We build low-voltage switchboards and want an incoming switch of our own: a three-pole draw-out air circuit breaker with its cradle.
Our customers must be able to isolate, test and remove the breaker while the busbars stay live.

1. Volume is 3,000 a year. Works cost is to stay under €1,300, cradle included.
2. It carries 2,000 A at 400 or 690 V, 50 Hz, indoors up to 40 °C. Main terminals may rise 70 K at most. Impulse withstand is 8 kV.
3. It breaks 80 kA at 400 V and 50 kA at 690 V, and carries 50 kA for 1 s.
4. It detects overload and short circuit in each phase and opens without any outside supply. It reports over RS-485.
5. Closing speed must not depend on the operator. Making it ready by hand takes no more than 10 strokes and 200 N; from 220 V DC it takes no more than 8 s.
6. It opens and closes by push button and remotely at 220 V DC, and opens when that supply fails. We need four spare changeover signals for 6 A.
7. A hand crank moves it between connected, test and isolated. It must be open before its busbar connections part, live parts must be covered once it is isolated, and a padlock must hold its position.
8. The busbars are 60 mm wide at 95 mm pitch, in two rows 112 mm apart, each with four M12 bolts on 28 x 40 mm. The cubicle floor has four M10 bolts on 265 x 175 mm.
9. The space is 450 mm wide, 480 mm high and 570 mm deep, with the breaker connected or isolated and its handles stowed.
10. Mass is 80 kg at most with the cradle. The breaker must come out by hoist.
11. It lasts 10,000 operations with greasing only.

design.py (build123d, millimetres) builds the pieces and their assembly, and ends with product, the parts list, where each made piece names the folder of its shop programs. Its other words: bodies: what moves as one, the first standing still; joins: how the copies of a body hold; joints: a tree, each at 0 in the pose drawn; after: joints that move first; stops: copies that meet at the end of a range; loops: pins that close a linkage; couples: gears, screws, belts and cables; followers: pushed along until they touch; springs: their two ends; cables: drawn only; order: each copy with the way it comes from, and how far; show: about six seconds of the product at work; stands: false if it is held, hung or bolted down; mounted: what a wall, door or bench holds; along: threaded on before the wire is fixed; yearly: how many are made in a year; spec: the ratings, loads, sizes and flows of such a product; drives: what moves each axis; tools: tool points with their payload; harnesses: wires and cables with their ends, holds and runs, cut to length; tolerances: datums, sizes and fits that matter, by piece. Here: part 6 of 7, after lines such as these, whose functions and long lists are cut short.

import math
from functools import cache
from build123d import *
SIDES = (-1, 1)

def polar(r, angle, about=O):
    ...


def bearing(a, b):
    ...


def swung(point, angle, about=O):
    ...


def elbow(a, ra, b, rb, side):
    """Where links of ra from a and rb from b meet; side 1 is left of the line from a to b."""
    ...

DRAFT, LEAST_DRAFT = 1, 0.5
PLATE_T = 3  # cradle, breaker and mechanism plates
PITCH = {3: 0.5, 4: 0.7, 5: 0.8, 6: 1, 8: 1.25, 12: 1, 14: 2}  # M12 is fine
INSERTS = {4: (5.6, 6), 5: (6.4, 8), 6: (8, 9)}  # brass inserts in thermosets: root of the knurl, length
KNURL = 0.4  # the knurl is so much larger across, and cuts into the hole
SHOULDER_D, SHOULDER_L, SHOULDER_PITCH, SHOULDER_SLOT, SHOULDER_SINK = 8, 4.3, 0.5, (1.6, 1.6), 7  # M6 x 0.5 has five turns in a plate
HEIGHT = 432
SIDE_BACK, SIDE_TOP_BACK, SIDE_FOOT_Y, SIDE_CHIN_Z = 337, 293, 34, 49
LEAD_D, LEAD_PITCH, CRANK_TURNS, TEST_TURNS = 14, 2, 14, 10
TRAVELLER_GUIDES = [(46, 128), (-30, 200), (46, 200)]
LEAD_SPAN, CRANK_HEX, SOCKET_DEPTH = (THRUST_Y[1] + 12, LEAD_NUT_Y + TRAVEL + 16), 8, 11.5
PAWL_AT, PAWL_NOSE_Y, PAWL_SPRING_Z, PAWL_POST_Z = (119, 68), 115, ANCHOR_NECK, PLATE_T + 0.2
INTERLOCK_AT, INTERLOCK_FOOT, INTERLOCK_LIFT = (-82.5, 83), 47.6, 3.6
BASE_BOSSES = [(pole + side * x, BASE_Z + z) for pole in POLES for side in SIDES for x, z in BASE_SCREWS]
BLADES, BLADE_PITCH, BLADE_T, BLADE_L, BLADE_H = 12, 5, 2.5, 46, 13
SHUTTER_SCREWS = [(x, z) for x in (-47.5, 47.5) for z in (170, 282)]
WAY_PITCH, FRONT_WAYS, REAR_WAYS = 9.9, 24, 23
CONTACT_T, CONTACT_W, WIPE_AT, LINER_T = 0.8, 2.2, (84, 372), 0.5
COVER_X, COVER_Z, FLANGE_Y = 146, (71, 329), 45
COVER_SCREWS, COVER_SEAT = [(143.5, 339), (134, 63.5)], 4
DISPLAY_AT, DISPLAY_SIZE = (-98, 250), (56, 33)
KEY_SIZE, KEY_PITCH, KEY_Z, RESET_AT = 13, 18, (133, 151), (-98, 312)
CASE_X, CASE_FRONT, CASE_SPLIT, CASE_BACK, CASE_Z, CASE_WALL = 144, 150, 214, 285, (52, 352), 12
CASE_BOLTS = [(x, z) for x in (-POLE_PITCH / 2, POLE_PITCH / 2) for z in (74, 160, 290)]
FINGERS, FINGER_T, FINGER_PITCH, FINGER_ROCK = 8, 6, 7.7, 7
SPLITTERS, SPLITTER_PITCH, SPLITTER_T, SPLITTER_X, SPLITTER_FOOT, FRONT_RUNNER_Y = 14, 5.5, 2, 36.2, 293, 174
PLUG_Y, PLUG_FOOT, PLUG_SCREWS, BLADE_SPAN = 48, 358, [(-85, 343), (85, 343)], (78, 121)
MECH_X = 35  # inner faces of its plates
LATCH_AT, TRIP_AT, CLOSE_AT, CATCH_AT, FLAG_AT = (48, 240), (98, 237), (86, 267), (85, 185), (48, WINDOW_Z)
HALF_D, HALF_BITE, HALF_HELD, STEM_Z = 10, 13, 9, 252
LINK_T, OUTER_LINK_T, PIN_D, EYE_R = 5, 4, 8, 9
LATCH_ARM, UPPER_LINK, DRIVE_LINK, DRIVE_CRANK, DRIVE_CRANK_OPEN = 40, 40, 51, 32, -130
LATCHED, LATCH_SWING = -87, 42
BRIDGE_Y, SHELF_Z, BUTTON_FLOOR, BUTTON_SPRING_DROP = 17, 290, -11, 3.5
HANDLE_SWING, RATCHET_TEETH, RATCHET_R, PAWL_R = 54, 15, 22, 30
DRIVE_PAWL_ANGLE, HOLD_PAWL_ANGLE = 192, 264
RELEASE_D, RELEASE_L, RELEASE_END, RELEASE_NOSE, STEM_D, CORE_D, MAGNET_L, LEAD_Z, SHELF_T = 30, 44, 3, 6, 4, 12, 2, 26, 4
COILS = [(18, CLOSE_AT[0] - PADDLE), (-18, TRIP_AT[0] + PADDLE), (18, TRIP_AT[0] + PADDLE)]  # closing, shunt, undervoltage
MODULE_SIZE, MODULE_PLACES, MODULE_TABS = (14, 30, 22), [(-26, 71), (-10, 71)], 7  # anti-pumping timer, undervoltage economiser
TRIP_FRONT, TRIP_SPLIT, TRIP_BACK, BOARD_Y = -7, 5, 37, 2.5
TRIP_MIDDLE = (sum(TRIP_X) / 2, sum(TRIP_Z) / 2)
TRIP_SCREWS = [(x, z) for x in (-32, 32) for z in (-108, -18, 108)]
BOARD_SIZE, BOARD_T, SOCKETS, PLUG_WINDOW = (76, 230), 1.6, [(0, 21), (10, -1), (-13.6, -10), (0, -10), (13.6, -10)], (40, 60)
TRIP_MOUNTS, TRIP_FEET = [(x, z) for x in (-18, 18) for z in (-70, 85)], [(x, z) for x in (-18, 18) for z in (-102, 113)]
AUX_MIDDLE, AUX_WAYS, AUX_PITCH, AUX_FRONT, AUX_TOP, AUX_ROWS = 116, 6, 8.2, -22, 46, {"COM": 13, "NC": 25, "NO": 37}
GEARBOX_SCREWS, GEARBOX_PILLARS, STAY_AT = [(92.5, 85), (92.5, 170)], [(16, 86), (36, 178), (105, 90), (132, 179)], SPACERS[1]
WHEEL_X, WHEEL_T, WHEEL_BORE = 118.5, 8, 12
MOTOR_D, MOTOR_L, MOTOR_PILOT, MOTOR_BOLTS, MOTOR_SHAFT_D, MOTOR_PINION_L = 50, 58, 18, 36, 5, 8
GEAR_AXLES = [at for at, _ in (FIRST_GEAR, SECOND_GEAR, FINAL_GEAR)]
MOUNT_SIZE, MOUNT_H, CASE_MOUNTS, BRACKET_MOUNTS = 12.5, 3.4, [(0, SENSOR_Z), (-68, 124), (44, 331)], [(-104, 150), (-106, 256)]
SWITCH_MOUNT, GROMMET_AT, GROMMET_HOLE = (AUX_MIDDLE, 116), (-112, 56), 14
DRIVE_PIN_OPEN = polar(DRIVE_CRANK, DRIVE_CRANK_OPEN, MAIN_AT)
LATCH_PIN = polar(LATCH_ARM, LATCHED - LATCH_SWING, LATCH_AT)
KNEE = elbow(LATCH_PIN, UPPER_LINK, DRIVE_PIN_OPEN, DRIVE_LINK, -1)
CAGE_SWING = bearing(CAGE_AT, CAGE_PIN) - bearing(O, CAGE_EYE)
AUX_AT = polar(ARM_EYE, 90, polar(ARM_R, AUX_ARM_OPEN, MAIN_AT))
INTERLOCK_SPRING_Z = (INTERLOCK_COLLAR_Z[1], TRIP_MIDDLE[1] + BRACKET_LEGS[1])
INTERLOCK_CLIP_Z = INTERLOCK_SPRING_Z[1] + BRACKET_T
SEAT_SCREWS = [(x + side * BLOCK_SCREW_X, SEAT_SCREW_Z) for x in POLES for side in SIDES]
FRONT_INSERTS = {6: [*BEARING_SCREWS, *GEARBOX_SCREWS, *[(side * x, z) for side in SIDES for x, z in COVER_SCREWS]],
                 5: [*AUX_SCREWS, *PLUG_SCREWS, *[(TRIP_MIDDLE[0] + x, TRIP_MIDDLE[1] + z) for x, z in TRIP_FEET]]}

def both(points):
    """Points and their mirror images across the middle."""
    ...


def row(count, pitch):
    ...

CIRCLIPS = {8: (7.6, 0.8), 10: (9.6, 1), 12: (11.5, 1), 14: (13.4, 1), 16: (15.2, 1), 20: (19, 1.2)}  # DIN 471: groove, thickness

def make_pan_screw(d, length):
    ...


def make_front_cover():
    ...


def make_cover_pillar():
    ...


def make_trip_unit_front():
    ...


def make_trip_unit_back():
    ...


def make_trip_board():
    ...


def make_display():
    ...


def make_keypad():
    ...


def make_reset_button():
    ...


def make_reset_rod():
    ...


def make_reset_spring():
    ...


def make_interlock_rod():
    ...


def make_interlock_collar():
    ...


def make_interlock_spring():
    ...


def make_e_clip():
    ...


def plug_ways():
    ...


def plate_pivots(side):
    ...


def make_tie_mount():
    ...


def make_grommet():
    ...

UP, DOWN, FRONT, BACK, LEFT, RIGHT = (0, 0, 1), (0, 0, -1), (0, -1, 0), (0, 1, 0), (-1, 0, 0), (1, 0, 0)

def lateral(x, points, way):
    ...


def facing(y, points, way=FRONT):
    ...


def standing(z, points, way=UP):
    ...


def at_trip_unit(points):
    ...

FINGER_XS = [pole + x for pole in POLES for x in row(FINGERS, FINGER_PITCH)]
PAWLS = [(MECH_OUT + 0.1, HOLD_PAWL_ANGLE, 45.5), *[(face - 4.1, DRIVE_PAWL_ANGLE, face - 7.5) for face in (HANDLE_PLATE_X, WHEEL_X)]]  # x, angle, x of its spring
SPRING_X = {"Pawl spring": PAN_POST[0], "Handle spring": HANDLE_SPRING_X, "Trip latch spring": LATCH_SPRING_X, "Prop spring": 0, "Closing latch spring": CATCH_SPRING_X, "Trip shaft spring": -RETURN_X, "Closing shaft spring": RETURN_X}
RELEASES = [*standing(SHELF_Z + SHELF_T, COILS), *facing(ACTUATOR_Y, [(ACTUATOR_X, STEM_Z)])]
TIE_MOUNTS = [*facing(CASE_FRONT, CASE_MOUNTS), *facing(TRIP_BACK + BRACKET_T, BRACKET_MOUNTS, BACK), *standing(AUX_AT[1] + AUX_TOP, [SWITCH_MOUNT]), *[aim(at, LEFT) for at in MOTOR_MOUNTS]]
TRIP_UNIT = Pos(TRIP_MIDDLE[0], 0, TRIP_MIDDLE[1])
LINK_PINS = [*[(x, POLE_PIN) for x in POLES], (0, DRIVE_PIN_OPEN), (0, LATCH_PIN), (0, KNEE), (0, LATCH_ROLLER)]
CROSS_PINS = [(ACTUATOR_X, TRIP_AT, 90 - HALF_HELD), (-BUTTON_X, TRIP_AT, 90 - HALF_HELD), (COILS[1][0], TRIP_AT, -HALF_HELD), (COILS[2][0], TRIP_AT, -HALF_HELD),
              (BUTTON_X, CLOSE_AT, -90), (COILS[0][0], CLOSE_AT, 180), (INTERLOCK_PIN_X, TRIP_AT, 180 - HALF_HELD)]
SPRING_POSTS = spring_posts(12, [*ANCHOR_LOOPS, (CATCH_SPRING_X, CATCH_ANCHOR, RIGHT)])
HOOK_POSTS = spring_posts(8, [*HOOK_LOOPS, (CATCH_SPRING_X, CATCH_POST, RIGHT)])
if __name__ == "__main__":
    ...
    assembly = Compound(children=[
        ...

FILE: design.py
        Pos(*GROMMET_AT, INTERLOCK_SPRING_Z[1]) * make_grommet(),  # Grommet-1
        *[at * make_tie_mount() for at in TIE_MOUNTS],  # Tie mount
        Pos(*INTERLOCK_AT, 0) * make_interlock_rod(),  # Interlock rod-1
        Pos(*INTERLOCK_AT, 0) * make_interlock_collar(),  # Interlock collar-1
        Pos(*INTERLOCK_AT, INTERLOCK_SPRING_Z[0]) * make_interlock_spring(),  # Interlock spring-1
        Pos(*INTERLOCK_AT, INTERLOCK_CLIP_Z) * make_e_clip(),  # Interlock clip-1
        TRIP_UNIT * make_trip_unit_back(),  # Trip unit back-1
        TRIP_UNIT * make_trip_unit_front(),  # Trip unit front-1

        facing(BOARD_Y + BOARD_T, [TRIP_MIDDLE])[0] * make_trip_board(),  # Trip board-1
        Pos(DISPLAY_AT[0], TRIP_FRONT + 2, DISPLAY_AT[1]) * make_display(),  # Display-1
        TRIP_UNIT * Pos(0, TRIP_FRONT, 0) * make_keypad(),  # Keypad-1
        Pos(RESET_AT[0], 0, RESET_AT[1]) * make_reset_button(),  # Reset button-1
        Pos(RESET_AT[0], 0, RESET_AT[1]) * make_reset_rod(),  # Reset rod-1
        facing(TRIP_BACK, [RESET_AT], BACK)[0] * make_reset_spring(),  # Reset spring-1
        *[at * make_pan_screw(2.9, 9.5) for at in facing(BOARD_Y + 4, at_trip_unit(TRIP_SCREWS), BACK)],  # Housing screw
        *[at * make_pan_screw(4.2, 9.5) for at in facing(TRIP_BACK + 2, at_trip_unit(TRIP_MOUNTS), BACK)],  # Trip unit screw
        *[at * make_cover_pillar() for at in facing(CASE_FRONT, both(COVER_SCREWS))],  # Cover pillar
        Pos() * make_front_cover(),  # Front cover-1
        *[at * make_pan_screw(5, 10) for at in facing(FLANGE_Y + COVER_SEAT, both(COVER_SCREWS))],  # Cover screw
    ])


# ---- The product
def made(count, material, finish, **more):
    return count, {"material": material, "finish": finish, **more}


def bought(count, name, **more):
    return count, {"bought": name, **more}


def thread(male, d, start, end, pitch=None):
    return {"male": male, "d": d, "pitch": pitch or PITCH[d], "from": list(start), "to": list(end)}


def circlip(count, d):
    groove, thick = CIRCLIPS[d]
    return bought(count, f"shaft circlip DIN 471 {d} x {thick}, groove {groove} x {thick + 0.1:g}", material="spring steel", finish="blackened steel", flexible=True)


def insert(count, d):
    outer, length = INSERTS[d]
    return bought(count, f"knurled press-in insert for thermosets M{d} x {length}, knurl {outer + KNURL:g}, for a hole of {outer}", material="brass", finish="brass", threads=[thread(False, d, (0, 0, 0), (0, 0, length))])


def module(name):
    return bought(1, name, material="pbt", finish="black plastic", grams=16, threads=[thread(False, 4, (0, 0, 0), (0, 0, 7))])


def seat_threads(places):
    return [thread(False, 6, *[(at * Pos(0, 0, -depth)).position for depth in (SHOULDER_PITCH, PLATE_T)], SHOULDER_PITCH) for at in places]


DC01, S235, S355, TURNED, C45, CASE_STEEL = "steel DC01", "mild steel S235", "structural steel S355", "free-cutting steel 11SMnPb30", "steel C45", "case-hardening steel 16MnCr5"
HEADED, BOLT_STEEL = "cold-heading steel C10C", "bolt steel 23MnB4"
COPPER, BRASS, BRONZE, SPRING, TIP = "copper ETP", "brass C260", "phosphor bronze", "spring steel", "silver contact AgNi"
HOUSING, NYLON, PBT, LAMINATE = "PC-ABS V0", "PA6-GF30 V0", "PBT-GF30 V0", "GPO-3 laminate"
ZINC, BLUE_ZINC, YELLOW_ZINC, BLACK, SILVER = "zinc steel", "blue zinc steel", "yellow zinc steel", "blackened steel", "silver"
POWDER, GREY, DARK, RED, BEIGE = "#4e555f paint", "#5b6474 plastic", "#303339 plastic", "#d8262c plastic", "#b9b5aa plastic"
MOTOR = "permanent-magnet motor 220 V DC 85 W, suppressed, 3800 rpm, 0.11 N m for short runs, 50 x 58"
LIMIT_SWITCH = "lever microswitch V3, roller lever 25 mm, 16 A 250 V"
AUXILIARY = "auxiliary switch, 6 changeover contacts, 6 A 250 V"

PIECES = {
    # Cradle
    "Base pan": made(1, DC01, BLUE_ZINC, threads=seat_threads(standing(PLATE_T, [*TRAVELLER_GUIDES, PAWL_AT]))),
    "Front member": made(1, DC01, BLUE_ZINC),
    "Left side plate": made(1, DC01, POWDER),
    "Right side plate": made(1, DC01, POWDER),
    "Door lug": made(1, "stainless steel 304", "stainless steel"),
    "Left foot": made(1, DC01, BLUE_ZINC),
    "Right foot": made(1, DC01, BLUE_ZINC),
    "Hand hold": made(2, HOUSING, DARK),
    "Top beam": made(1, DC01, POWDER),
    "Tie rod": made(1, TURNED, ZINC),
    "Arc hood": made(1, "SMC", DARK),
    "Earth contact": made(2, BRONZE, "tin", flexible=True),
    "Rail guide": made(4, "aluminium 6061-T6", "aluminium"),
    "Rail": made(2, S355, ZINC),
    "Rail stud": made(4, HEADED, ZINC),
    "Left grip": made(1, NYLON, "#45474d plastic"),
    "Right grip": made(1, NYLON, "#45474d plastic"),
    "Tie sleeve": bought(1, "epoxy glass tube 10 x 8.1, 339 long", material="G10 laminate", finish=DARK),
    "Foot washer": bought(4, "ISO7089 M6"),
    "Foot bolt": bought(4, "ISO4017 M6x12"),
    "Earth stud": bought(2, "ISO4017 M8x35"),
    "Earth nut": bought(4, "ISO4032 M8"),
    "Earth washer": bought(4, "ISO7089 M8"),
    "Foot stud": bought(4, "ISO10642 M5x20", finish="brass"),
    "Stud washer": bought(4, "large washer ISO7093 M5, 15 x 1", material="mild steel", finish="brass"),
    "Stud nut": bought(4, "ISO4032 M5", finish="brass"),
    "Beam washer": bought(6, "ISO7089 M5"),
    "Beam screw": bought(6, "ISO7045 M5x12"),
    "Hood screw": bought(4, "ISO7045 M4x10"),
    "Hood nut": bought(4, "ISO4032 M4"),
    "Guide washer": bought(12, "ISO7089 M5"),
    "Guide screw": bought(12, "ISO7045 M5x16"),
    "Stop pin": bought(4, "ISO2338 4x20"),
    "Back stop bolt": bought(2, "ISO4017 M8x12"),
    "Side washer": bought(4, "ISO7089 M8"),
    "Side nut": bought(4, "ISO4032 M8"),
    "Grip screw": bought(4, "ISO7045 M4x6"),
    # Fascia
    "Fascia": made(1, HOUSING, "#494e5b plastic"),
    "Pointer": made(1, HOUSING, "#d5d8dc plastic"),
    "Pointer shaft": made(1, TURNED, ZINC),
    "Pointer ramp": made(1, DC01, ZINC),
    "Pointer bracket": made(1, DC01, ZINC),
    "Pointer spring": made(1, "stainless spring steel 301", "stainless steel", flexible=True),
    "Release button": made(1, HOUSING, RED),
    "Release rod": made(1, TURNED, ZINC),
    "Padlock slide": made(1, DC01, POWDER),
    "Crank grip": made(1, TURNED, ZINC),
    "Crank shank": made(1, C45, ZINC),
    "Crank tube": made(1, S235, BLUE_ZINC),
    "Fascia screw": bought(2, "ISO7045 M4x6", finish=BLACK),
    "Pointer pin": bought(2, "ISO2338 2x14"),
    "Pointer screw": bought(1, "ISO7045 M4x5"),
    "Locking pin": bought(1, "ISO2338 4x40"),
    "Knuckle pin": bought(1, "ISO2338 4x12"),
    # Racking drive
    "Racking screw": made(1, C45, BLACK, threads=[thread(True, LEAD_D, *[(0, y, 0) for y in LEAD_SPAN])]),
    "Thrust block": made(1, S235, BLUE_ZINC),
    "Racking nut": made(1, "brass C360", "brass", threads=[thread(False, LEAD_D, (0, -12, 0), (0, 12, 0))]),
    "Travelling plate": made(1, S235, ZINC),
    "Rack": made(2, S355, ZINC),
    "Cross shaft": made(1, S355, ZINC),
    "Gear sector": made(2, S355, ZINC),
    "Draw hook": made(2, S355, ZINC),
    "Push lever": made(2, S355, ZINC),
    "Position pawl": made(1, C45, BLACK),
    "Pawl post": made(1, C45, BLACK),
    "Pan post": made(1, S235, BLUE_ZINC, folder="spring_anchor"),
    "Shoulder screw": made(10, BOLT_STEEL, ZINC, threads=[thread(True, 6, (0, 0, -SHOULDER_PITCH), (0, 0, -PLATE_T), SHOULDER_PITCH)]),
    "Interlock cam": made(1, S355, BLUE_ZINC),
    "Thrust bush": bought(1, "flanged composite bush 14 x 16 x 12, flange 22", material="steel", finish="bronze"),
    "Thrust washer": bought(1, "composite thrust washer 14 x 26 x 1.5", material="steel", finish="bronze"),
    "Thrust circlip": circlip(1, LEAD_D),
    "Nut screw": bought(2, "ISO4762 M5x10"),
    # Rear contacts and shutter
    "Rear wall": made(1, "SMC", "black plastic"),
    "Base half": made(6, "BMC", "black plastic"),
    "Rear bar": made(6, COPPER, SILVER),
    "Cluster frame": made(6, "stainless steel 304", "stainless steel"),
    "Cluster blade": made(12 * BLADES, COPPER, SILVER),
    "Cluster spring": made(12, "stainless spring steel 301", "stainless steel", flexible=True),
    "Shield": made(1, LAMINATE, "#8c2f26 plastic"),
    "Shutter": made(1, LAMINATE, "#8c2f26 plastic"),
    "Shutter screw": made(4, BOLT_STEEL, ZINC, threads=[thread(True, 6, (0, 0, -PITCH[6]), (0, 0, -14))]),
    "Shutter lever": made(2, DC01, ZINC),
    "Shutter lever pin": made(2, HEADED, ZINC),
    "Shutter lever pivot": made(2, TURNED, ZINC),
    "Spring stud": made(2, S235, POWDER),
    "Shutter spring": made(2, SPRING, BLACK, flexible=True),
    "Wall insert": insert(len(SHUTTER_SCREWS + BASE_BOSSES), 6),
    "Lug washer": bought(8, "ISO7089 M8"),
    "Lug bolt": bought(4, "ISO4017 M8x25"),
    "Lug nut": bought(4, "ISO4032 M8"),
    "Base washer": bought(18, "ISO7089 M6"),
    "Base screw": bought(18, "ISO4762 M6x16"),
    "Frame screw": bought(12, "ISO7045 M4x10"),
    "Pivot circlip": circlip(2, 10),
    # Control terminals
    "Rear terminal tier": made(1, PBT, "#4a5262 plastic"),
    "Front terminal tier": made(1, PBT, "#4a5262 plastic"),
    "Number plate": made(1, PBT, "#45466c plastic"),
    "Terminal liner": made(1, "polyester film", "black plastic"),
    "Rear contact": made(REAR_WAYS, BRASS, SILVER, flexible=True),
    "Front contact": made(FRONT_WAYS, BRASS, SILVER, flexible=True),
    "Control plug": made(1, PBT, "black plastic"),
    "Plug blade": made(FRONT_WAYS + REAR_WAYS, BRASS, SILVER),
    "Terminal screw": bought(FRONT_WAYS + REAR_WAYS, "terminal screw M3 x 6 with captive square washer", material="steel", finish=ZINC, threads=[{"male": True, "d": 3, "pitch": 0.5, "from": [0, 0, 0], "to": [0, 0, -6]}]),
    "Tier screw": bought(2, "ISO7045 M4x20"),
    "Strip washer": bought(2, "large washer ISO7093 M4, 12 x 1", material="mild steel", finish=ZINC),
    "Strip screw": bought(2, "ISO7045 M4x14"),
    # Case, poles and arc chutes
    "Rear case": made(1, "BMC", BEIGE),
    "Front case": made(1, "BMC", BEIGE),
    "Breaker plate": made(2, S355, ZINC),
    "Carrying pin": made(4, HEADED, ZINC),
    "Drive pin": made(2, S355, ZINC),
    "Main terminal": made(6, COPPER, SILVER),
    "Terminal key": made(6, S235, ZINC),
    "Transformer case": made(3, PBT, "black plastic"),
    "Transformer core": made(3, "grain-oriented electrical steel", "steel"),
    "Transformer winding": made(3, "copper winding", "copper"),
    "Measuring former": made(3, PBT, "black plastic"),
    "Measuring winding": made(3, "copper winding", "copper"),
    "Transformer potting": made(3, "cast epoxy", "black plastic"),
    "Fixed contact": made(3, COPPER, SILVER),
    "Fixed pad": made(3, TIP, SILVER),
    "Arc runner": made(3, DC01, ZINC),
    "Braid block": made(3, COPPER, SILVER),
    "Contact cage": made(3, "BMC", DARK),
    "Spring shield": made(3, "aramid paper", "#e4d9b4 plastic"),
    "Moving contact": made(3 * FINGERS, COPPER, "copper"),
    "Moving pad": made(3 * FINGERS, "silver contact AgSnO2", SILVER),  # unlike the fixed pad, so that the pair does not weld
    "Lower contact spring": made(3 * FINGERS, SPRING, BLACK),
    "Upper contact spring": made(3 * FINGERS, SPRING, BLACK),
    "Pole link": made(3, "G10 laminate", "#9aa55c plastic"),
    "Chute housing": made(3, "BMC", DARK),
    "Splitter": made(3 * SPLITTERS, DC01, ZINC),
    "Front runner": made(3, DC01, ZINC),
    "Chute baffle": made(3, "vulcanised fibre", "#9a4a34 plastic"),
    "Chute lid": made(3, "BMC", DARK),
    "Front insert": insert(len(FRONT_INSERTS[6]), 6),
    "Accessory insert": insert(len(FRONT_INSERTS[5]), 5),
    "Key insert": insert(12, 6),
    "Seat insert": insert(len(SEAT_SCREWS), 6),
    "Seat screw": bought(len(SEAT_SCREWS), "ISO4762 M6x16"),
    "Bolt sleeve": bought(len(CASE_BOLTS), "epoxy glass tube 8 x 6.1, 60 long", material="G10 laminate", finish="#9aa55c plastic"),
    "Side insert": insert(12, 6),
    "Lid insert": insert(12, 5),
    "Case washer": bought(12, "ISO7089 M6"),
    "Case bolt": bought(6, "ISO4762 M6x140"),
    "Case nut": bought(6, "ISO4032 M6"),
    "Breaker plate screw": bought(12, "ISO7045 M6x12"),
    "Key washer": bought(12, "ISO7089 M6"),
    "Key screw": bought(12, "ISO4762 M6x16"),
    "Block washer": bought(12, "conical spring washer DIN 6796 M8, 8.4 x 18 x 2", material="spring steel", finish=BLACK),
    "Runner screw": bought(6, "ISO7045 M4x8"),
    "Block screw": bought(12, "ISO4762 M8x20"),
    "Contact pin": bought(3, "ISO2338 8x80"),
    "Contact washer": bought(3 * (FINGERS - 1), "ISO7089 M8"),
    "Cage pin": bought(3, "ISO2338 8x20"),
    "Lid screw": bought(12, "ISO7045 M5x20"),
    # Operating mechanism
    "Main shaft": made(1, S355, YELLOW_ZINC),
    "Pole crank": made(4, S355, YELLOW_ZINC),
    "Drive crank": made(2, S355, YELLOW_ZINC),
    "Shaft arm": made(4, S355, YELLOW_ZINC),
    "Stop arm": made(2, S355, YELLOW_ZINC),
    "Arm pin": made(2, C45, BLACK),
    "Main bearing": made(2, "sintered bronze", "bronze"),
    "Left mechanism plate": made(1, S355, YELLOW_ZINC, threads=seat_threads(plate_pivots(-1))),
    "Right mechanism plate": made(1, S355, YELLOW_ZINC, threads=seat_threads(plate_pivots(1))),
    "Plate spacer": made(3, TURNED, YELLOW_ZINC, threads=[thread(False, 5, (side * MECH_X, 0, 0), (side * (MECH_X - 10), 0, 0)) for side in SIDES]),
    "Top rod": made(1, C45, YELLOW_ZINC),
    "Knee stop": made(1, C45, BLACK),
    "Button bridge": made(1, DC01, YELLOW_ZINC),
    "Coil shelf": made(1, DC01, YELLOW_ZINC, threads=[thread(False, 12, (*at, 0), (*at, SHELF_T)) for at in COILS]),
    "Actuator bracket": made(1, DC01, YELLOW_ZINC, threads=[thread(False, 12, (0, 0, 0), (0, SHELF_T, 0))]),
    "Trip latch": made(1, CASE_STEEL, BLACK),
    "Latch shaft": made(1, "quenched and tempered steel 42CrMo4", BLACK),  # it carries 420 MPa while the breaker is closed
    "Latch roller": made(2, "bearing steel 100Cr6", "steel"),
    "Trip prop": made(2, CASE_STEEL, BLACK),
    "Prop shaft": made(1, C45, BLACK),
    "Upper link": made(2, CASE_STEEL, BLACK),
    "Drive link": made(1, CASE_STEEL, BLACK),
    "Link pin": made(len(LINK_PINS), BOLT_STEEL, BLACK),
    "Trip half shaft": made(1, CASE_STEEL, BLACK),
    "Closing half shaft": made(1, CASE_STEEL, BLACK),
    "Closing latch": made(1, CASE_STEEL, BLACK),
    "Charging shaft": made(1, C45, BLACK),
    "Charging cam": made(2, CASE_STEEL, BLACK),
    "Lever shaft": made(1, C45, BLACK),
    "Closing lever": made(2, S355, YELLOW_ZINC),
    "Lever pin": made(2, C45, BLACK),
    "Roller axle": made(1, CASE_STEEL, BLACK),
    "Cam roller": made(2, "bearing steel 100Cr6", "steel"),
    "Spring roller": made(1, "bearing steel 100Cr6", "steel"),
    "Spring plunger": made(1, C45, BLACK),
    "Spring seat": made(1, C45, ZINC),
    "Ratchet wheel": made(len(PAWLS), CASE_STEEL, BLACK),
    "Ratchet sleeve": made(1, TURNED, ZINC),
    "Ratchet pawl": made(len(PAWLS), CASE_STEEL, BLACK),
    "Handle plate": made(1, S355, ZINC, threads=seat_threads(lateral(0, [polar(PAWL_R, DRIVE_PAWL_ANGLE)], LEFT))),
    "Handle anchor": made(1, S235, YELLOW_ZINC, folder="spring_anchor"),
    "Handle stop": made(1, C45, BLACK),
    "Charging handle": made(1, NYLON, "#b8424e plastic"),
    "Closing spring": made(1, SPRING, BLACK),
    "Opening spring": made(2, SPRING, BLACK, flexible=True),
    "Ratchet spring": made(len(PAWLS), SPRING, BLACK, flexible=True),
    **{name: made(1, SPRING, BLACK, flexible=True) for name in SPRING_X},
    "Open button": made(1, HOUSING, RED, folder="push_button"),
    "Close button": made(1, HOUSING, "#12b07a plastic", folder="push_button"),
    "Button spring": made(2, SPRING, BLACK),
    "Open stem": made(1, TURNED, ZINC),
    "Close stem": made(1, TURNED, ZINC),
    "Contact flag": made(1, NYLON, RED),
    "Charge flag": made(1, NYLON, "#d9dcea plastic"),
    "Bearing screw": bought(4, "ISO4762 M6x20"),
    "Spacer screw": bought(5, "ISO7045 M5x10"),
    "Link circlip": circlip(len(LINK_PINS), PIN_D),
    "Cross pin": bought(len(CROSS_PINS), "ISO2338 4x26"),
    "Return pin": bought(2, "grooved pin with neck DIN 1469 C 4 x 20", material="steel", finish=ZINC),
    "Charging bush": bought(2, "flanged composite bush 16 x 18 x 12, flange 24", material="steel", finish="bronze"),
    "Cam stop pin": bought(1, "ISO2338 8x18"),
    "Flag pin": bought(1, "ISO2338 6x32"),
    "Roller circlip": circlip(2, 10),
    "Spring post": bought(len(SPRING_POSTS), "grooved pin with neck DIN 1469 C 3 x 12", material="steel", finish=ZINC),
    "Hook post": bought(len(HOOK_POSTS), "grooved pin with neck DIN 1469 C 3 x 8", material="steel", finish=ZINC),
    "Handle screw": bought(2, "ISO10642 M3x6"),
    "Handle circlip": circlip(1, 12),
    "Handle post": bought(1, "grooved pin with neck DIN 1469 C 6 x 25", material="steel", finish=ZINC),
    "Latch post": bought(1, "grooved pin with neck DIN 1469 C 4 x 20", material="steel", finish=ZINC),
    "Prop pin": bought(1, "ISO2338 3x14"),
    "Needle cage": bought(2, "needle roller and cage assembly K 10 x 13 x 9", material="steel", finish="steel"),
    "Roller shim": bought(2, "shim washer DIN 988 10 x 16 x 0.5", material="spring steel", finish=BLACK),
    "Buffer": bought(2, "polyurethane buffer 20 x 10, 92 Shore A", material="polyurethane rubber", finish="#b5651d rubber", grams=4),
    # Motor drive
    "Motor plate": made(1, S355, YELLOW_ZINC),
    "Gearbox plate": made(1, S355, YELLOW_ZINC),
    "Gearbox pillar": made(len(GEARBOX_PILLARS), TURNED, YELLOW_ZINC),
    "Gearbox stay": made(1, TURNED, YELLOW_ZINC, threads=[thread(True, 5, (0, 0, -2), (0, 0, -10))]),
    "Motor pinion": made(1, C45, BLACK),
    "Reduction pinion": made(2, C45, BLACK),
    "Reduction wheel": made(2, "sintered steel", "steel"),
    "Final pinion": made(1, C45, BLACK),
    "Final wheel": made(1, "sintered steel", "steel"),
    "Gear sleeve": made(len(GEAR_AXLES), "brass C360", "brass"),
    "Drive wheel": made(1, C45, BLACK, threads=seat_threads(lateral(0, [polar(PAWL_R, DRIVE_PAWL_ANGLE)], LEFT))),
    "Coupling shaft": made(1, C45, BLACK),
    "Coupling slider": made(1, C45, BLACK),
    "Earth strap": made(1, COPPER, "tin"),
    "Switch cam": made(1, S235, ZINC),
    "Switch liner": made(1, "polyester film", "black plastic"),
    "Motor case": bought(1, MOTOR, material="steel", finish=ZINC, grams=460, threads=[thread(False, 4, (0, y, 0), (-7, y, 0)) for y in row(2, MOTOR_BOLTS)]),
    "Motor shaft": bought(1, MOTOR, material="steel", finish="steel"),
    "Limit switch": bought(1, LIMIT_SWITCH, material="pbt", finish="black plastic", grams=6.1),
    "Limit switch lever": bought(1, LIMIT_SWITCH, material="stainless steel 304", finish="stainless steel", grams=0.84),
    "Gear axle": bought(len(GEAR_AXLES), "hardened dowel pin 6 m6 x 40, steel, ISO 8734", material="hardened steel, 60 HRC", finish="ground steel"),
    "Inner bush": bought(1, "flanged composite bush 16 x 18 x 12, flange 24", material="steel", finish="bronze"),
    "Outer bush": bought(1, "flanged composite bush 12 x 14 x 12, flange 20", material="steel", finish="bronze"),
    "Wheel bush": bought(1, "wrapped composite bush 12 x 14 x 8, PTFE on bronze", material="bronze", finish="bronze"),
    "Coupling circlip": circlip(1, WHEEL_BORE),
    "Pillar screw": bought(2 * len(GEARBOX_PILLARS), "ISO7045 M5x10"),
    "Stay screw": bought(1, "ISO7045 M5x10"),
    "Gearbox screw": bought(2, "ISO4762 M6x12"),
    "Motor screw": bought(2, "ISO7045 M4x8"),
    "Switch screw": bought(2, "ISO7045 M3x14"),
    # Releases and auxiliary switch
    "Release can": made(4, TURNED, YELLOW_ZINC, threads=[thread(True, 12, (0, 0, -PITCH[12]), (0, 0, -RELEASE_NOSE))]),
    "Release bobbin": made(4, PBT, "black plastic"),
    "Release winding": made(2, "copper winding", "copper"),
    "Undervoltage winding": made(1, "copper winding", "copper"),
    "Actuator winding": made(1, "copper winding", "copper"),
    "Pulling pole": made(2, TURNED, ZINC),
    "Flux ring": made(4, TURNED, ZINC),
    "Pulled core": made(2, TURNED, ZINC),
    "Held core": made(2, TURNED, ZINC),
    "Stem bush": made(2, "brass C360", "brass"),
    "Release cap": made(3, TURNED, ZINC),
    "Holding pole": made(1, TURNED, ZINC),
    "Magnet pole": made(1, TURNED, ZINC),
    "Magnet": bought(1, "ring magnet NdFeB N42SH 12 x 6.5 x 2, nickel plated", material="steel", finish="chrome", grams=1.2),
    "Return spring": made(2, "stainless steel 304", "stainless steel"),
    "Release spring": made(2, SPRING, BLACK),
    "Closing plunger": made(1, "stainless steel 304", "stainless steel"),
    "Shunt plunger": made(1, "stainless steel 304", "stainless steel"),
    "Undervoltage plunger": made(1, "stainless steel 304", "stainless steel"),
    "Actuator plunger": made(1, "stainless steel 304", "stainless steel"),
    "Actuator collar": made(1, TURNED, ZINC),
    "Reset shaft": made(1, TURNED, ZINC),
    "Reset lever": made(1, S235, ZINC),
    "Reset pin": bought(1, "ISO2338 6x40"),
    "Anti-pumping timer": module("potted interval timer 220 V DC 1 A, one pulse of 0.2 s each time it is fed, 14 x 30 x 22"),
    "Economiser": module("potted coil economiser 220 V DC, 1 A for 0.1 s and then 0.12 A, on above 85 % and off below 50 %, 14 x 30 x 22"),
    "Module screw": bought(2, "ISO7045 M4x10"),
    "Auxiliary switch": bought(1, AUXILIARY, material="pbt", finish="black plastic", grams=130),
    "Auxiliary plunger": bought(1, AUXILIARY, material="pbt", finish=RED, grams=4),
    "Mounting screw": bought(4, "ISO7045 M5x10"),
    "Bracket screw": bought(4, "ISO4762 M5x10"),
    # Trip unit and cover
    "Trip unit bracket": made(1, DC01, ZINC),
    "Interlock rod": made(1, TURNED, ZINC),
    "Interlock collar": made(1, TURNED, ZINC),
    "Interlock spring": made(1, SPRING, BLACK),
    "Interlock clip": bought(1, "DIN6799 5"),
    "Trip unit back": made(1, HOUSING, DARK),
    "Trip unit front": made(1, HOUSING, DARK),
    "Trip board": made(1, "FR4", "green plastic"),
    "Reset button": made(1, HOUSING, RED),
    "Reset rod": made(1, HEADED, ZINC),
    "Reset spring": made(1, "stainless steel 304", "stainless steel"),
    "Cover pillar": made(4, TURNED, ZINC, threads=[thread(True, 6, (0, 0, 0), (0, 0, -9))]),
    "Front cover": made(1, HOUSING, GREY),
    "Display": bought(1, "graphic LCD 128 x 64, 3.3 V 0.1 W, 63 x 43", material="glass", finish="#7fa39c plastic", grams=22),
    "Keypad": bought(1, "embossed overlay for 9 keys, self-adhesive", material="PET", finish="#20262d plastic", grams=7),
    "Housing screw": bought(len(TRIP_SCREWS), "TAPPING 2.9x9.5"),
    "Trip unit screw": bought(4, "TAPPING 4.2x9.5"),
    "Tie mount": bought(len(TIE_MOUNTS), "self-adhesive cable tie mount 12.5 x 12.5", material="nylon", finish="white plastic"),
    "Grommet": bought(1, "rubber grommet, bore 10, for a hole of 14 in 2 mm sheet", material="rubber", finish="black rubber", flexible=True),
    "Cover screw": bought(4, "ISO7045 M5x10"),
}


def every(*names):
    return [f"{name}-{k + 1}" for name in names for k in range(PIECES[name][0])]


def some(name, *numbers):
    return [f"{name}-{k}" for k in numbers]


def of_pole(pole, *names):
    return [copy for name in names for share in [PIECES[name][0] // 3] for copy in every(name)[(pole - 1) * share:pole * share]]


def joined(how, copies, hosts):
    """Shares the copies out evenly among their hosts."""
    return [[copy, hosts[k * len(hosts) // len(copies)], how] for k, copy in enumerate(copies)]


def hinge(name, on, x, at, span=None, sense=1, **more):
    return {"name": name, "type": "hinge", "on": on, "moves": name, "at": [x, *at], "axis": [sense, 0, 0], **({"range": list(span)} if span else {}), **more}


def slide(name, on, at, way, stroke, **more):
    return {"name": name, "type": "slide", "on": on, "moves": name, "at": list(at), "axis": list(way), "range": [0, stroke], **more}


def spring(copy, first, second, x, ends):
    return {"copy": copy, "from": [first, [x, *ends[0]]], "to": [second, [x, *ends[1]]]}


def listed(what):
    return [copy for item in what for copy in (item if isinstance(item, list) else every(item) if item in PIECES else [item])]


def first(what):
    return {"put": listed([what])}


def put(way, travel, *what):
    return {"put": listed(what), "from": list(way), "travel": travel}


def led(path, *what):
    return {"put": listed(what), "path": [list(move) for move in path]}


def from_sides(travel, name, out=1):
    copies = every(name)
    return [put((-out, 0, 0), travel, copies[:len(copies) // 2]), put((out, 0, 0), travel, copies[len(copies) // 2:])]


def group(name, *steps):
    return {"group": name, "steps": list(steps)}


POLE_NUMBERS = (1, 2, 3)
CONTACT_NUMBERS = [(k + 1, k // FINGERS + 1, x) for k, x in enumerate(FINGER_XS)]
PLUNGERS = ("Closing plunger", "Shunt plunger", "Undervoltage plunger", "Actuator plunger")
CORES = every("Pulled core", "Held core")
TRIP_PINS, CLOSING_PINS = [*some("Cross pin", 1, 2, 3, 4, 7), "Return pin-1"], [*some("Cross pin", 5, 6), "Return pin-2"]
FULL_CRANK = 360 * CRANK_TURNS
CASE_INSERTS = {
    "Front case-1": [(FRONT, every("Front insert", "Accessory insert")), (LEFT, some("Side insert", 1, 2, 3)), (RIGHT, some("Side insert", 7, 8, 9)), (UP, every("Lid insert")[::2])],
    "Rear case-1": [(BACK, every("Key insert")), (FRONT, every("Seat insert")), (LEFT, some("Side insert", 4, 5, 6)), (RIGHT, some("Side insert", 10, 11, 12)), (UP, every("Lid insert")[1::2])],
}

CRADLE_ORDER = [
    first("Base pan"), put(FRONT, 40, "Front member"), put(UP, 50, "Thrust block", "Crank tube", "Interlock cam"), put(UP, 30, "Pan post"), led([(0, -15, 0), (0, 0, 50)], "Thrust bush"),
    group("traveller", first("Travelling plate"), put(UP, 30, "Rack", "Pointer ramp"), put(UP, 30, "Racking nut"), put(UP, 30, "Nut screw")),
    led([(0, 90, 0), (0, 0, 60)], "@traveller"),
    group("position pawl", first("Position pawl"), put(UP, 20, "Pawl post")), put(UP, 50, "@position pawl"),
    put(UP, 50, some("Shoulder screw", 1, 2, 3, 4), "Pawl spring"),
    put(UP, 40, "Thrust washer"), put(FRONT, 150, "Racking screw"), put(UP, 30, "Thrust circlip"),
    group("pointer shaft", first("Pointer shaft"), put(BACK, 80, "Pointer bracket"), put((-1, 0, 1), 20, "Pointer pin"), put(FRONT, 50, "Pointer spring")),
    led([(0, 20, 0), (0, 0, 40)], "@pointer shaft"), put(UP, 30, "Pointer screw"),
    put(FRONT, 50, "Padlock slide"), led([(42, 0, 0), (0, 0, 30)], "Locking pin"),
    group("release", first("Release rod"), put(FRONT, 20, "Release button")), put(FRONT, 70, "@release"),
    group("cross shaft", first("Cross shaft"), *from_sides(120, "Gear sector"), *from_sides(40, "Draw hook"), *from_sides(40, "Push lever")), put(UP, 60, "@cross shaft"),
    group("left side", first("Left side plate"), put(RIGHT, 20, "Spring stud-1"), put(RIGHT, 20, some("Rail guide", 1, 2)), put(LEFT, 20, every("Guide washer")[:6]), put(LEFT, 20, every("Guide screw")[:6])),
    group("right side", first("Right side plate"), put(LEFT, 20, "Door lug", "Spring stud-2"), put(LEFT, 20, some("Rail guide", 3, 4)), put(RIGHT, 20, every("Guide washer")[6:]), put(RIGHT, 20, every("Guide screw")[6:])),
    put(LEFT, 30, "@left side"), put(RIGHT, 30, "Top beam"), put(RIGHT, 30, "@right side"),
    group("tie rod", first("Tie rod"), put(LEFT, 350, "Tie sleeve")), put(UP, 30, "@tie rod"), *from_sides(20, "Beam washer"), *from_sides(20, "Beam screw"),
    put(LEFT, 40, "Left foot"), put(RIGHT, 40, "Right foot"), *from_sides(30, "Foot washer"), *from_sides(30, "Foot bolt"),
    *[led([(-60 * side, 0, 0), (0, 0, HEIGHT)], f"{name}-{k}") for name in ("Earth contact", "Earth stud") for k, side in enumerate(SIDES, 1)],
    put(DOWN, 25, "Foot stud"), put(UP, 30, "Stud washer"), put(UP, 30, "Stud nut"),
    *[put(way, 30, f"{name}-{k + side}") for name, k in (("Earth nut", 1), ("Earth washer", 1), ("Earth washer", 3), ("Earth nut", 3)) for side, way in enumerate((LEFT, RIGHT))],
    *from_sides(30, "Hand hold"),
    *from_sides(30, "Back stop bolt", -1), *from_sides(30, "Shutter lever pivot", -1), *from_sides(30, "Side washer"), *from_sides(30, "Side nut"),
    *[step for k, way in ((1, RIGHT), (2, LEFT)) for step in (group(f"shutter lever {k}", first(f"Shutter lever-{k}"), put(way, 20, f"Shutter lever pin-{k}")), put(way, 30, f"@shutter lever {k}"))],
    *from_sides(20, "Pivot circlip", -1),
    *[group(f"base {p}", first(of_pole(p, "Base half")[:1]), put(RIGHT, 50, of_pole(p, "Rear bar")), put(RIGHT, 50, of_pole(p, "Base half")[1:])) for p in POLE_NUMBERS],
    group("rear wall", first("Rear wall"), put(FRONT, 20, every("Wall insert")[:4]), put(BACK, 20, every("Wall insert")[4:]), *[put(BACK, 40, f"@base {p}") for p in POLE_NUMBERS], put(BACK, 60, "Base washer"), put(BACK, 60, "Base screw"),
          put(FRONT, 40, "Cluster frame"), put(FRONT, 40, "Frame screw"),
          *[led([(0, 0, lift), (0, -60, 0)], [copy for k, copy in enumerate(every("Cluster blade")) if k // BLADES % 2 == stack]) for stack, lift in enumerate((2.9, -2.9))],
          put(FRONT, 50, "Cluster spring"), put(FRONT, 20, "Shield"), put(FRONT, 20, "Shutter"), put(FRONT, 30, "Shutter screw")),
    put(BACK, 60, "@rear wall"), put(FRONT, 20, every("Lug washer")[:4]), put(FRONT, 30, "Lug bolt"), put(BACK, 20, every("Lug washer")[4:]), put(BACK, 30, "Lug nut"),
    *[led([(0, -8, 0), (-60 * side, 0, 0), (0, -SIDE_BACK, 0)], f"Shutter spring-{k}") for k, side in enumerate(SIDES, 1)],
    led([(0, 230, 0)], "Arc hood"), put(UP, 20, "Hood screw"), put(DOWN, 20, "Hood nut"),
    group("terminal strip", first("Rear terminal tier"), put(FRONT, 50, "Rear contact"), put(FRONT, 30, "Front terminal tier"), put(FRONT, 30, "Tier screw"),
          put(FRONT, 60, "Front contact"), put(FRONT, 20, "Number plate"), put(FRONT, 30, "Terminal screw")),
    put(FRONT, 100, "Terminal liner"), put(FRONT, 100, "@terminal strip"), put(FRONT, 40, "Strip washer"), put(FRONT, 40, "Strip screw"),
    put(FRONT, 40, "Fascia"), put(FRONT, 30, "Fascia screw", "Pointer"),
    group("crank", first("Crank grip"), put(BACK, 30, "Crank shank"), put(LEFT, 20, "Knuckle pin")), put(FRONT, 230, "@crank"),
]

BREAKER_GROUPS = [
    *[step for p in POLE_NUMBERS for step in (
        group(f"winding {p}", first(f"Transformer core-{p}"), {"put": [f"Transformer winding-{p}"], "in_place": "wound"}),
        group(f"measuring coil {p}", first(f"Measuring former-{p}"), {"put": [f"Measuring winding-{p}"], "in_place": "wound"}),
        group(f"transformer {p}", first(f"Transformer case-{p}"), put(FRONT, 30, f"@winding {p}"), put(FRONT, 30, f"@measuring coil {p}"), {"put": [f"Transformer potting-{p}"], "in_place": "poured"}),
        group(f"fixed contact {p}", first(f"Fixed contact-{p}"), put(FRONT, 10, f"Fixed pad-{p}"), put(UP, 20, f"Arc runner-{p}"), put(UP, 20, of_pole(p, "Runner screw"))),
        group(f"cage {p}", first(f"Contact cage-{p}"), put(FRONT, 30, f"Pole link-{p}"), put(LEFT, 60, f"Cage pin-{p}"),
              put((0, *polar(1, CAGE_SWING)), 40, of_pole(p, "Lower contact spring", "Upper contact spring"))),
        group(f"moving contact {p}", first(of_pole(p, "Moving contact")), put(BACK, 20, of_pole(p, "Moving pad")),
              put(BACK, 30, of_pole(p, "Contact washer")), put((0, *polar(-1, CAGE_SWING)), 60, f"@cage {p}"), put(LEFT, 90, f"Contact pin-{p}"), put((0, *polar(-1, CAGE_SWING + DRAFT)), 30, f"Spring shield-{p}")),
        group(f"chute {p}", first(f"Chute housing-{p}"), put(UP, 80, f"Front runner-{p}"), put(UP, 70, of_pole(p, "Splitter")), put(UP, 20, f"Chute baffle-{p}"), put(UP, 20, f"Chute lid-{p}")))],
    group("main shaft", first("Main shaft"), *from_sides(140, "Drive crank"), put(LEFT, 90, "Shaft arm-4"), put(LEFT, 70, "Shaft arm-1"), put(RIGHT, 90, "Shaft arm-2"), *from_sides(70, "Stop arm"),
          put(LEFT, 30, "Pole crank-2"), put(LEFT, 30, "Pole crank-1"), put(RIGHT, 50, "Pole crank-3"), put(RIGHT, 50, "Pole crank-4"), put(RIGHT, 20, "Shaft arm-3")),
    group("closing lever", first("Closing lever-1"), put(RIGHT, 40, "Lever shaft", "Lever pin"), put(RIGHT, 60, "Spring roller"), put(RIGHT, 40, "Closing lever-2"), put(RIGHT, 60, "Roller axle", "Flag pin"),
          *from_sides(20, "Needle cage"), *from_sides(20, "Cam roller"), *from_sides(20, "Roller shim"), *from_sides(20, "Roller circlip")),
    group("charging shaft", first("Charging shaft"), put(BACK, 60, "@closing lever"), *from_sides(80, "Charging cam"), put(LEFT, 20, "Cam stop pin")),
    group("trip prop", first("Prop shaft"), *from_sides(50, "Trip prop"), put(UP, 30, "Prop spring"), put(LEFT, 20, "Prop pin")),
    group("toggle", first("Latch shaft"), put(RIGHT, 50, "Trip latch"), put(LEFT, 20, "Latch post"), *from_sides(20, "Upper link"), put(BACK, 30, "Drive link"),
          put((0, 1, 2), 80, "@trip prop"), *from_sides(20, "Latch roller"), put(LEFT, 30, some("Link pin", 5, 6, 7)), put(RIGHT, 20, some("Link circlip", 5, 6, 7)), put(LEFT, 30, "Trip latch spring")),
    group("trip shaft", first("Trip half shaft"), put((0, *polar(1, 90 - HALF_HELD)), 20, "Cross pin-2", "Return pin-1"), put((0, *polar(1, -HALF_HELD)), 20, some("Cross pin", 3, 4))),
    group("shelf", first("Coil shelf"), put(UP, 20, "Anti-pumping timer", "Economiser"), put(DOWN, 20, "Module screw")),
    group("reset lever", first("Reset lever"), put(LEFT, 20, "Reset pin")),
    group("closing shaft", first("Closing half shaft"), put(DOWN, 20, "Cross pin-5", "Return pin-2"), put(FRONT, 20, "Cross pin-6")),
    group("closing latch", first("Closing latch"), put(RIGHT, 20, "Hook post-4")),
    group("buttons", first("Button bridge"), put(BACK, 30, "Open stem", "Close stem"), put(FRONT, 30, "Button spring"), put(FRONT, 30, "Open button", "Close button")),
    group("magnet", first("Release cap-3"), put(BACK, 20, "Magnet"), put(BACK, 20, "Magnet pole")),
    *[group(f"coil {k}", first(f"Release bobbin-{k}"), {"put": [winding], "in_place": "wound"}) for k, winding in enumerate(every("Release winding", "Undervoltage winding", "Actuator winding"), 1)],
    *[group(f"plunger {k}", first(stem), put(way, 40, core)) for k, stem, core, way in zip((1, 2, 3, 4), PLUNGERS, CORES, (UP, UP, UP, FRONT))],
    *[group(f"release {k}", first(f"Release can-{k}"), *[put(way, 110, what) for what in stack]) for k, way, *stack in (
        *[(k, UP, f"Pulling pole-{k}", f"@coil {k}", f"Flux ring-{k}", f"Return spring-{k}", f"@plunger {k}", f"Release cap-{k}") for k in (1, 2)],
        (3, UP, "Stem bush-1", "Flux ring-3", "@coil 3", "@plunger 3", "Release spring-1", "Holding pole"), (4, FRONT, "Stem bush-2", "Flux ring-4", "@coil 4", "@plunger 4", "Release spring-2", "@magnet"))],
    group("handle", first("Handle plate"), put(LEFT, 40, "Handle post", "Spring post-2", "Ratchet pawl-2"), put(LEFT, 20, "Shoulder screw-9", "Hook post-2"), put(LEFT, 20, "Ratchet spring-2")),
    group("right plate", first("Right mechanism plate"), put(RIGHT, 30, "Handle anchor"), put(RIGHT, 30, "Spring post-1")),
    group("mechanism", first("Left mechanism plate"), put(LEFT, 20, "Actuator bracket", "Charging bush-1", "Spring post-4"), put(RIGHT, 30, "@closing latch"), put(RIGHT, 30, "Shoulder screw-5"),
          put(RIGHT, 90, "@charging shaft"), put(RIGHT, 130, "@trip shaft"), led([(3.2, 0, 0), (0, -40, 25), (0, 0, 150)], "@toggle"),
          put(RIGHT, 100, "Plate spacer", "Knee stop", "Top rod", "Reset shaft"), put(LEFT, 20, some("Spacer screw", 1, 2, 3)),
          put(RIGHT, 70, "Closing latch spring"), put(RIGHT, 80, "@shelf"),
          put(RIGHT, 90, "@closing shaft"), led([(4, 0, 0), (0, -100, 0)], "@buttons"), led([(0, -14, 18), (0, -110, 0)], "Trip shaft spring", "Closing shaft spring"),
          put(RIGHT, 60, "@right plate"), put(RIGHT, 70, "Charging bush-2", some("Spacer screw", 4, 5)),
          put(RIGHT, 60, "Ratchet wheel-1"), put(RIGHT, 60, "Ratchet sleeve", "Ratchet pawl-1"), put(RIGHT, 30, "Shoulder screw-8", "Hook post-1"), put(RIGHT, 30, "Ratchet spring-1"),
          put(RIGHT, 50, "Ratchet wheel-2", "Handle spring"), put(RIGHT, 60, "@handle"), put(RIGHT, 30, "Handle circlip"), put(RIGHT, 40, "Charging handle"), put(RIGHT, 20, "Handle screw"),
          *[put(UP, 90, f"@release {k}") for k in (1, 2, 3)], put(FRONT, 90, "@release 4"), put(BACK, 20, "Actuator collar"),
          put(LEFT, 70, "Contact flag"), put(LEFT, 20, "Shoulder screw-6"), put((0, *polar(1, 90 - HALF_HELD)), 30, "Cross pin-1"), put((0, *polar(-1, -HALF_HELD)), 30, "Cross pin-7"),
          put(LEFT, 40, "@reset lever")),
    group("motor", first(every("Motor case", "Motor shaft")), put(RIGHT, 20, "Motor pinion")),
    group("drive wheel", first("Drive wheel"), put(LEFT, 20, "Wheel bush", "Spring post-3", "Ratchet pawl-3"), put(LEFT, 20, "Shoulder screw-10", "Hook post-3"), put(LEFT, 20, "Ratchet spring-3")),
    *[group(f"{name} gear", first(f"Reduction pinion-{k}"), put(LEFT, 10, f"Reduction wheel-{k}")) for k, name in ((1, "first"), (2, "second"))],
    group("final gear", first("Final pinion"), put(RIGHT, 10, "Final wheel")),
    group("coupling shaft", first("Coupling shaft"), put(RIGHT, 60, "Switch cam")),
    group("gearbox plate", first("Gearbox plate"), put(RIGHT, 20, "Outer bush")),
    group("motor drive", first("Motor plate"), put(LEFT, 20, "Inner bush", "Tie mount-8"), put(RIGHT, 20, "Gear axle", "Gearbox pillar"), put(LEFT, 20, every("Pillar screw")[:4]),
          put(LEFT, 20, "@motor"), put(RIGHT, 40, "Motor screw"), put(LEFT, 110, "@coupling shaft"), put(LEFT, 70, "Switch liner"), put(LEFT, 70, "Limit switch", "Limit switch lever"), put(LEFT, 70, "Switch screw"),
          put(RIGHT, 40, "Ratchet wheel-3", some("Gear sleeve", 2, 3)), *[put(RIGHT, 40, what) for what in ("@first gear", "@drive wheel", "@second gear", "@final gear", "Gear sleeve-1")],
          put(RIGHT, 20, "@gearbox plate"), put(RIGHT, 20, every("Pillar screw")[4:7], "Coupling circlip")),
    *[group(f"breaker plate {k}", first(f"Breaker plate-{k}"), put(way, 20, some("Carrying pin", 2 * k - 1, 2 * k)), put(inside, 20, f"Drive pin-{k}")) for k, way, inside in ((1, LEFT, RIGHT), (2, RIGHT, LEFT))],
    *[group(f"rail {k}", first(f"Rail-{k}"), put(way, 20, some("Rail stud", 2 * k - 1, 2 * k), grip), put(way, 20, some("Grip screw", 2 * k - 1, 2 * k))) for k, way, grip in ((1, LEFT, "Left grip"), (2, RIGHT, "Right grip"))],
    group("plug", first("Control plug"), put(UP, 20, "Plug blade")),
    group("trip unit", first("Trip unit front"), put(FRONT, 10, "Keypad"), put(BACK, 20, "Display"), put(BACK, 20, "Trip board"),
          put(BACK, 20, "Trip unit back"), put(BACK, 50, "Housing screw"), put(BACK, 20, "Reset spring"), put(BACK, 110, "Reset rod"), put(FRONT, 20, "Reset button"),
          put(BACK, 20, "Trip unit bracket"), put(BACK, 30, "Trip unit screw", some("Tie mount", 4, 5)), put(UP, 10, "Grommet"),
          put(RIGHT, 30, "Interlock spring"), put(RIGHT, 30, "Interlock collar"), put(DOWN, 260, "Interlock rod"), put(LEFT, 20, "Interlock clip")),
    group("front case", first("Front case"), *[put(way, 20, copies) for way, copies in CASE_INSERTS["Front case-1"]], put(FRONT, 20, some("Tie mount", 1, 2, 3), "Buffer")),

    group("breaker", first("Rear case"), *[put(way, 20, copies) for way, copies in CASE_INSERTS["Rear case-1"]], *[put(FRONT, 70, f"@transformer {p}") for p in POLE_NUMBERS],
          put(BACK, 50, "Main terminal"), led([(0, 0, 5), (0, 50, 0)], "Terminal key"), put(BACK, 50, "Key washer"), put(BACK, 50, "Key screw"),
          *[put(FRONT, 70, f"@fixed contact {p}") for p in POLE_NUMBERS], put(FRONT, 70, every("Block washer")[6:]), put(FRONT, 70, every("Block screw")[6:], "Seat screw"),
          put(FRONT, 70, "Braid block"), put(FRONT, 70, every("Block washer")[:6]), *[put(FRONT, 70, f"@moving contact {p}") for p in POLE_NUMBERS], put(FRONT, 80, every("Block screw")[:6]),
          put(FRONT, 70, "Bolt sleeve"), put(FRONT, 120, "@front case"),
          put(FRONT, 100, "Spring seat"), put(FRONT, 100, "Closing spring"), put(FRONT, 100, "Spring plunger"),
          put(FRONT, 50, "@main shaft"), put(FRONT, 50, "Main bearing"), put(FRONT, 40, "Bearing screw"),
          put(LEFT, 22, some("Link pin", 1, 2, 3)), put(RIGHT, 10, some("Link circlip", 1, 2, 3)),
          put(FRONT, 150, "@mechanism"), put(FRONT, 160, every("Case washer")[:6]), put(FRONT, 300, "Case bolt"), put(BACK, 30, every("Case washer")[6:]), put(BACK, 30, "Case nut"),
          put(LEFT, 60, "Link pin-4"), put(RIGHT, 10, "Link circlip-4"),
          *from_sides(35, "Arm pin"), *from_sides(20, "Opening spring"), put(RIGHT, 10, "Charge flag"), put(RIGHT, 20, "Shoulder screw-7"),
          put(RIGHT, 120, "Gearbox stay", "Handle stop", "Coupling slider"), put(RIGHT, 115, "@motor drive"), put(FRONT, 160, "Gearbox screw"), put(RIGHT, 50, "Stay screw"),
          put(FRONT, 60, "Auxiliary switch", "Auxiliary plunger"), put(UP, 20, "Tie mount-6"), led([(-5, 0, 0), (0, 0, 80)], "Tie mount-7"),
          put(FRONT, 120, "@plug"), put(LEFT, 100, "@trip unit"), put(FRONT, 170, "Mounting screw"),
          led([(0, -20, 0), (-90, 0, 0)], "Bracket screw"),
          *[put(UP, 90, f"@chute {p}") for p in POLE_NUMBERS], put(UP, 30, "Lid screw"),
          put(LEFT, 20, "@breaker plate 1"), put(RIGHT, 20, "@breaker plate 2"), put(RIGHT, 20, "Earth strap"), *from_sides(30, "Breaker plate screw"), put(RIGHT, 20, "Pillar screw-8"),
          put(FRONT, 20, "Cover pillar"), put(FRONT, 180, "Front cover"), put(FRONT, 70, "Cover screw"), put(DOWN, 30, "@rail 1"), put(DOWN, 30, "@rail 2")),
]

MOVING = {
    "racking screw": every("Racking screw", "Thrust circlip"),
    "traveller": every("Travelling plate", "Racking nut", "Nut screw", "Rack", "Pointer ramp"),
    "cross shaft": every("Cross shaft", "Gear sector", "Draw hook", "Push lever"),
    "pointer": every("Pointer", "Pointer shaft", "Pointer pin"),
    "release button": every("Release button", "Release rod"),
    "position pawl": every("Position pawl", "Pawl post"),
    "padlock slide": every("Padlock slide", "Locking pin"),
    "stowed crank": every("Crank grip", "Knuckle pin"),
    "crank knuckle": every("Crank shank"),
    **{f"shutter lever {k}": [f"Shutter lever-{k}", f"Shutter lever pin-{k}"] for k in (1, 2)},
    "shutter": every("Shutter"),
    "interlock rod": every("Interlock rod", "Interlock collar", "Interlock clip"),
    "main shaft": every("Main shaft", "Pole crank", "Drive crank", "Shaft arm", "Stop arm", "Arm pin") + some("Link pin", 1, 2, 3, 4) + some("Link circlip", 1, 2, 3, 4),
    **{f"pole link {p}": [f"Pole link-{p}"] for p in POLE_NUMBERS},
    **{f"cage {p}": of_pole(p, "Contact cage", "Cage pin", "Contact pin", "Contact washer", "Spring shield") for p in POLE_NUMBERS},
    **{f"contact {k}": [f"Moving contact-{k}", f"Moving pad-{k}"] for k, _, _ in CONTACT_NUMBERS},
    "trip latch": every("Trip latch", "Latch shaft", "Latch post", "Latch roller") + ["Link pin-7", "Link circlip-7"],
    "trip prop": every("Trip prop", "Prop shaft", "Prop pin"),
    "toggle": every("Upper link") + some("Link pin", 5, 6) + some("Link circlip", 5, 6),
    "drive link": every("Drive link"),
    "trip half shaft": every("Trip half shaft") + TRIP_PINS,
    "closing half shaft": every("Closing half shaft") + CLOSING_PINS,
    "closing latch": ["Closing latch-1", "Hook post-4"],
    "charging shaft": every("Charging shaft", "Charging cam", "Cam stop pin", "Ratchet wheel", "Ratchet sleeve", "Handle circlip", "Coupling slider", "Coupling shaft", "Switch cam", "Coupling circlip"),
    "closing lever": every("Closing lever", "Lever shaft", "Lever pin", "Flag pin", "Roller axle", "Cam roller", "Needle cage", "Roller shim", "Roller circlip", "Spring roller"),
    "spring plunger": every("Spring plunger"),
    "handle": every("Handle plate", "Charging handle", "Handle screw", "Handle post") + ["Shoulder screw-9", "Spring post-2"],
    "holding pawl": ["Ratchet pawl-1", "Hook post-1"],
    "driving pawl": ["Ratchet pawl-2", "Hook post-2"],
    "motor": every("Motor pinion", "Motor shaft"),
    "first gear": ["Reduction pinion-1", "Reduction wheel-1"],
    "second gear": ["Reduction pinion-2", "Reduction wheel-2"],
    "final gear": every("Final pinion", "Final wheel"),
    "drive wheel": ["Shoulder screw-10", "Spring post-3", "Wheel bush-1", "Drive wheel-1"],
    "motor pawl": ["Ratchet pawl-3", "Hook post-3"],
    "open button": every("Open button", "Open stem"),
    "close button": every("Close button", "Close stem"),
    "contact flag": every("Contact flag"),
    "charge flag": every("Charge flag"),
    **{name.lower(): every(name) for name in ("Auxiliary plunger", "Limit switch lever")},
    **{name.lower(): [*every(name), core] for name, core in zip(PLUNGERS[:3], CORES)},
    "actuator plunger": [*every("Actuator plunger", "Actuator collar"), CORES[3]],
    "reset lever": every("Reset shaft", "Reset lever", "Reset pin"),
    "reset button": every("Reset button", "Reset rod"),
}


def copies_in(steps):
    return [copy for step in steps for copy in (copies_in(step["steps"]) if "group" in step else step["put"]) if not copy.startswith("@")]


def resetting(share):
    """The trip latch on its way back, and the toggle that folds as the contacts stay open."""
    latch = share * LATCH_SWING
    pin = swung(LATCH_PIN, latch, LATCH_AT)
    return {"trip latch": latch, "toggle": bearing(pin, elbow(pin, UPPER_LINK, DRIVE_PIN_OPEN, DRIVE_LINK, -1)) - latch - bearing(LATCH_PIN, KNEE)}


def tie(mount, bundle, along, aside=0):
    """A cable tie on a mount; bundles that share one lie side by side."""
    middle = TIE_MOUNTS[mount - 1] * Pos(aside * abs(along[2]), aside * abs(along[0]), MOUNT_H + bundle / 2)
    return {"tie": f"Tie mount-{mount}", "at": list(middle.position), "along": along}


def coil_leads(winding, release):
    outlet = RELEASES[release] * Pos(0, (RELEASE_D - 5.5) / 2, LEAD_Z)
    return {"on": winding, "by": "lead", "at": list(outlet.position), "out": list(outlet.y_axis.direction), "row": list(outlet.z_axis.direction), "pitch": 1.6}


def module_tabs(name, place, count):
    (x, y), z = MODULE_PLACES[place], SHELF_Z + SHELF_T + MODULE_SIZE[2] + 1
    return {"on": f"{name}-1", "by": "spade 2.8", "at": [x, y, z], "out": UP, "row": RIGHT, "pins": {str(k): [x, y + along, z] for k, along in enumerate(row(count, MODULE_TABS), 1)}}


def blade_tabs(first_way, last_way):
    """Push-on receptacles on a stretch of the control plug's blades, which count from the left."""
    tabs = {str(way): [x, y + BLADE_SPAN[1] - CONTACT_T / 2, WIPE_AT[1] - 5] for way, (x, y) in enumerate(plug_ways(), 1) if first_way <= way <= last_way}
    middle = (first_way + last_way) // 2
    return {"on": f"Plug blade-{middle}", "by": "spade 2.8", "at": tabs[str(middle)], "out": DOWN, "row": RIGHT, "pins": tabs}


SENSOR_CORES = (("CT{}A", "brown", 0.1), ("CT{}B", "blue", 0.1), ("COIL{}", "white", 0.001), ("VMID", "black", 0.001))
TRIP_CORES = (("AUX24", "red", 0.1), ("GND", "black", 0.1), *[(net, "grey", 1) for net in ("TRIP_NO", "TRIP_COM", "TRIP_NC", "ALARM_COM", "ALARM_NO", "LOAD_COM", "LOAD_NO")],
              ("RS485_A", "white", 0.03), ("RS485_B", "green", 0.03))
SWITCH_FACE, WIRED_AFTER = AUX_AT[0] + AUX_FRONT - 1, "Bracket screw-4"
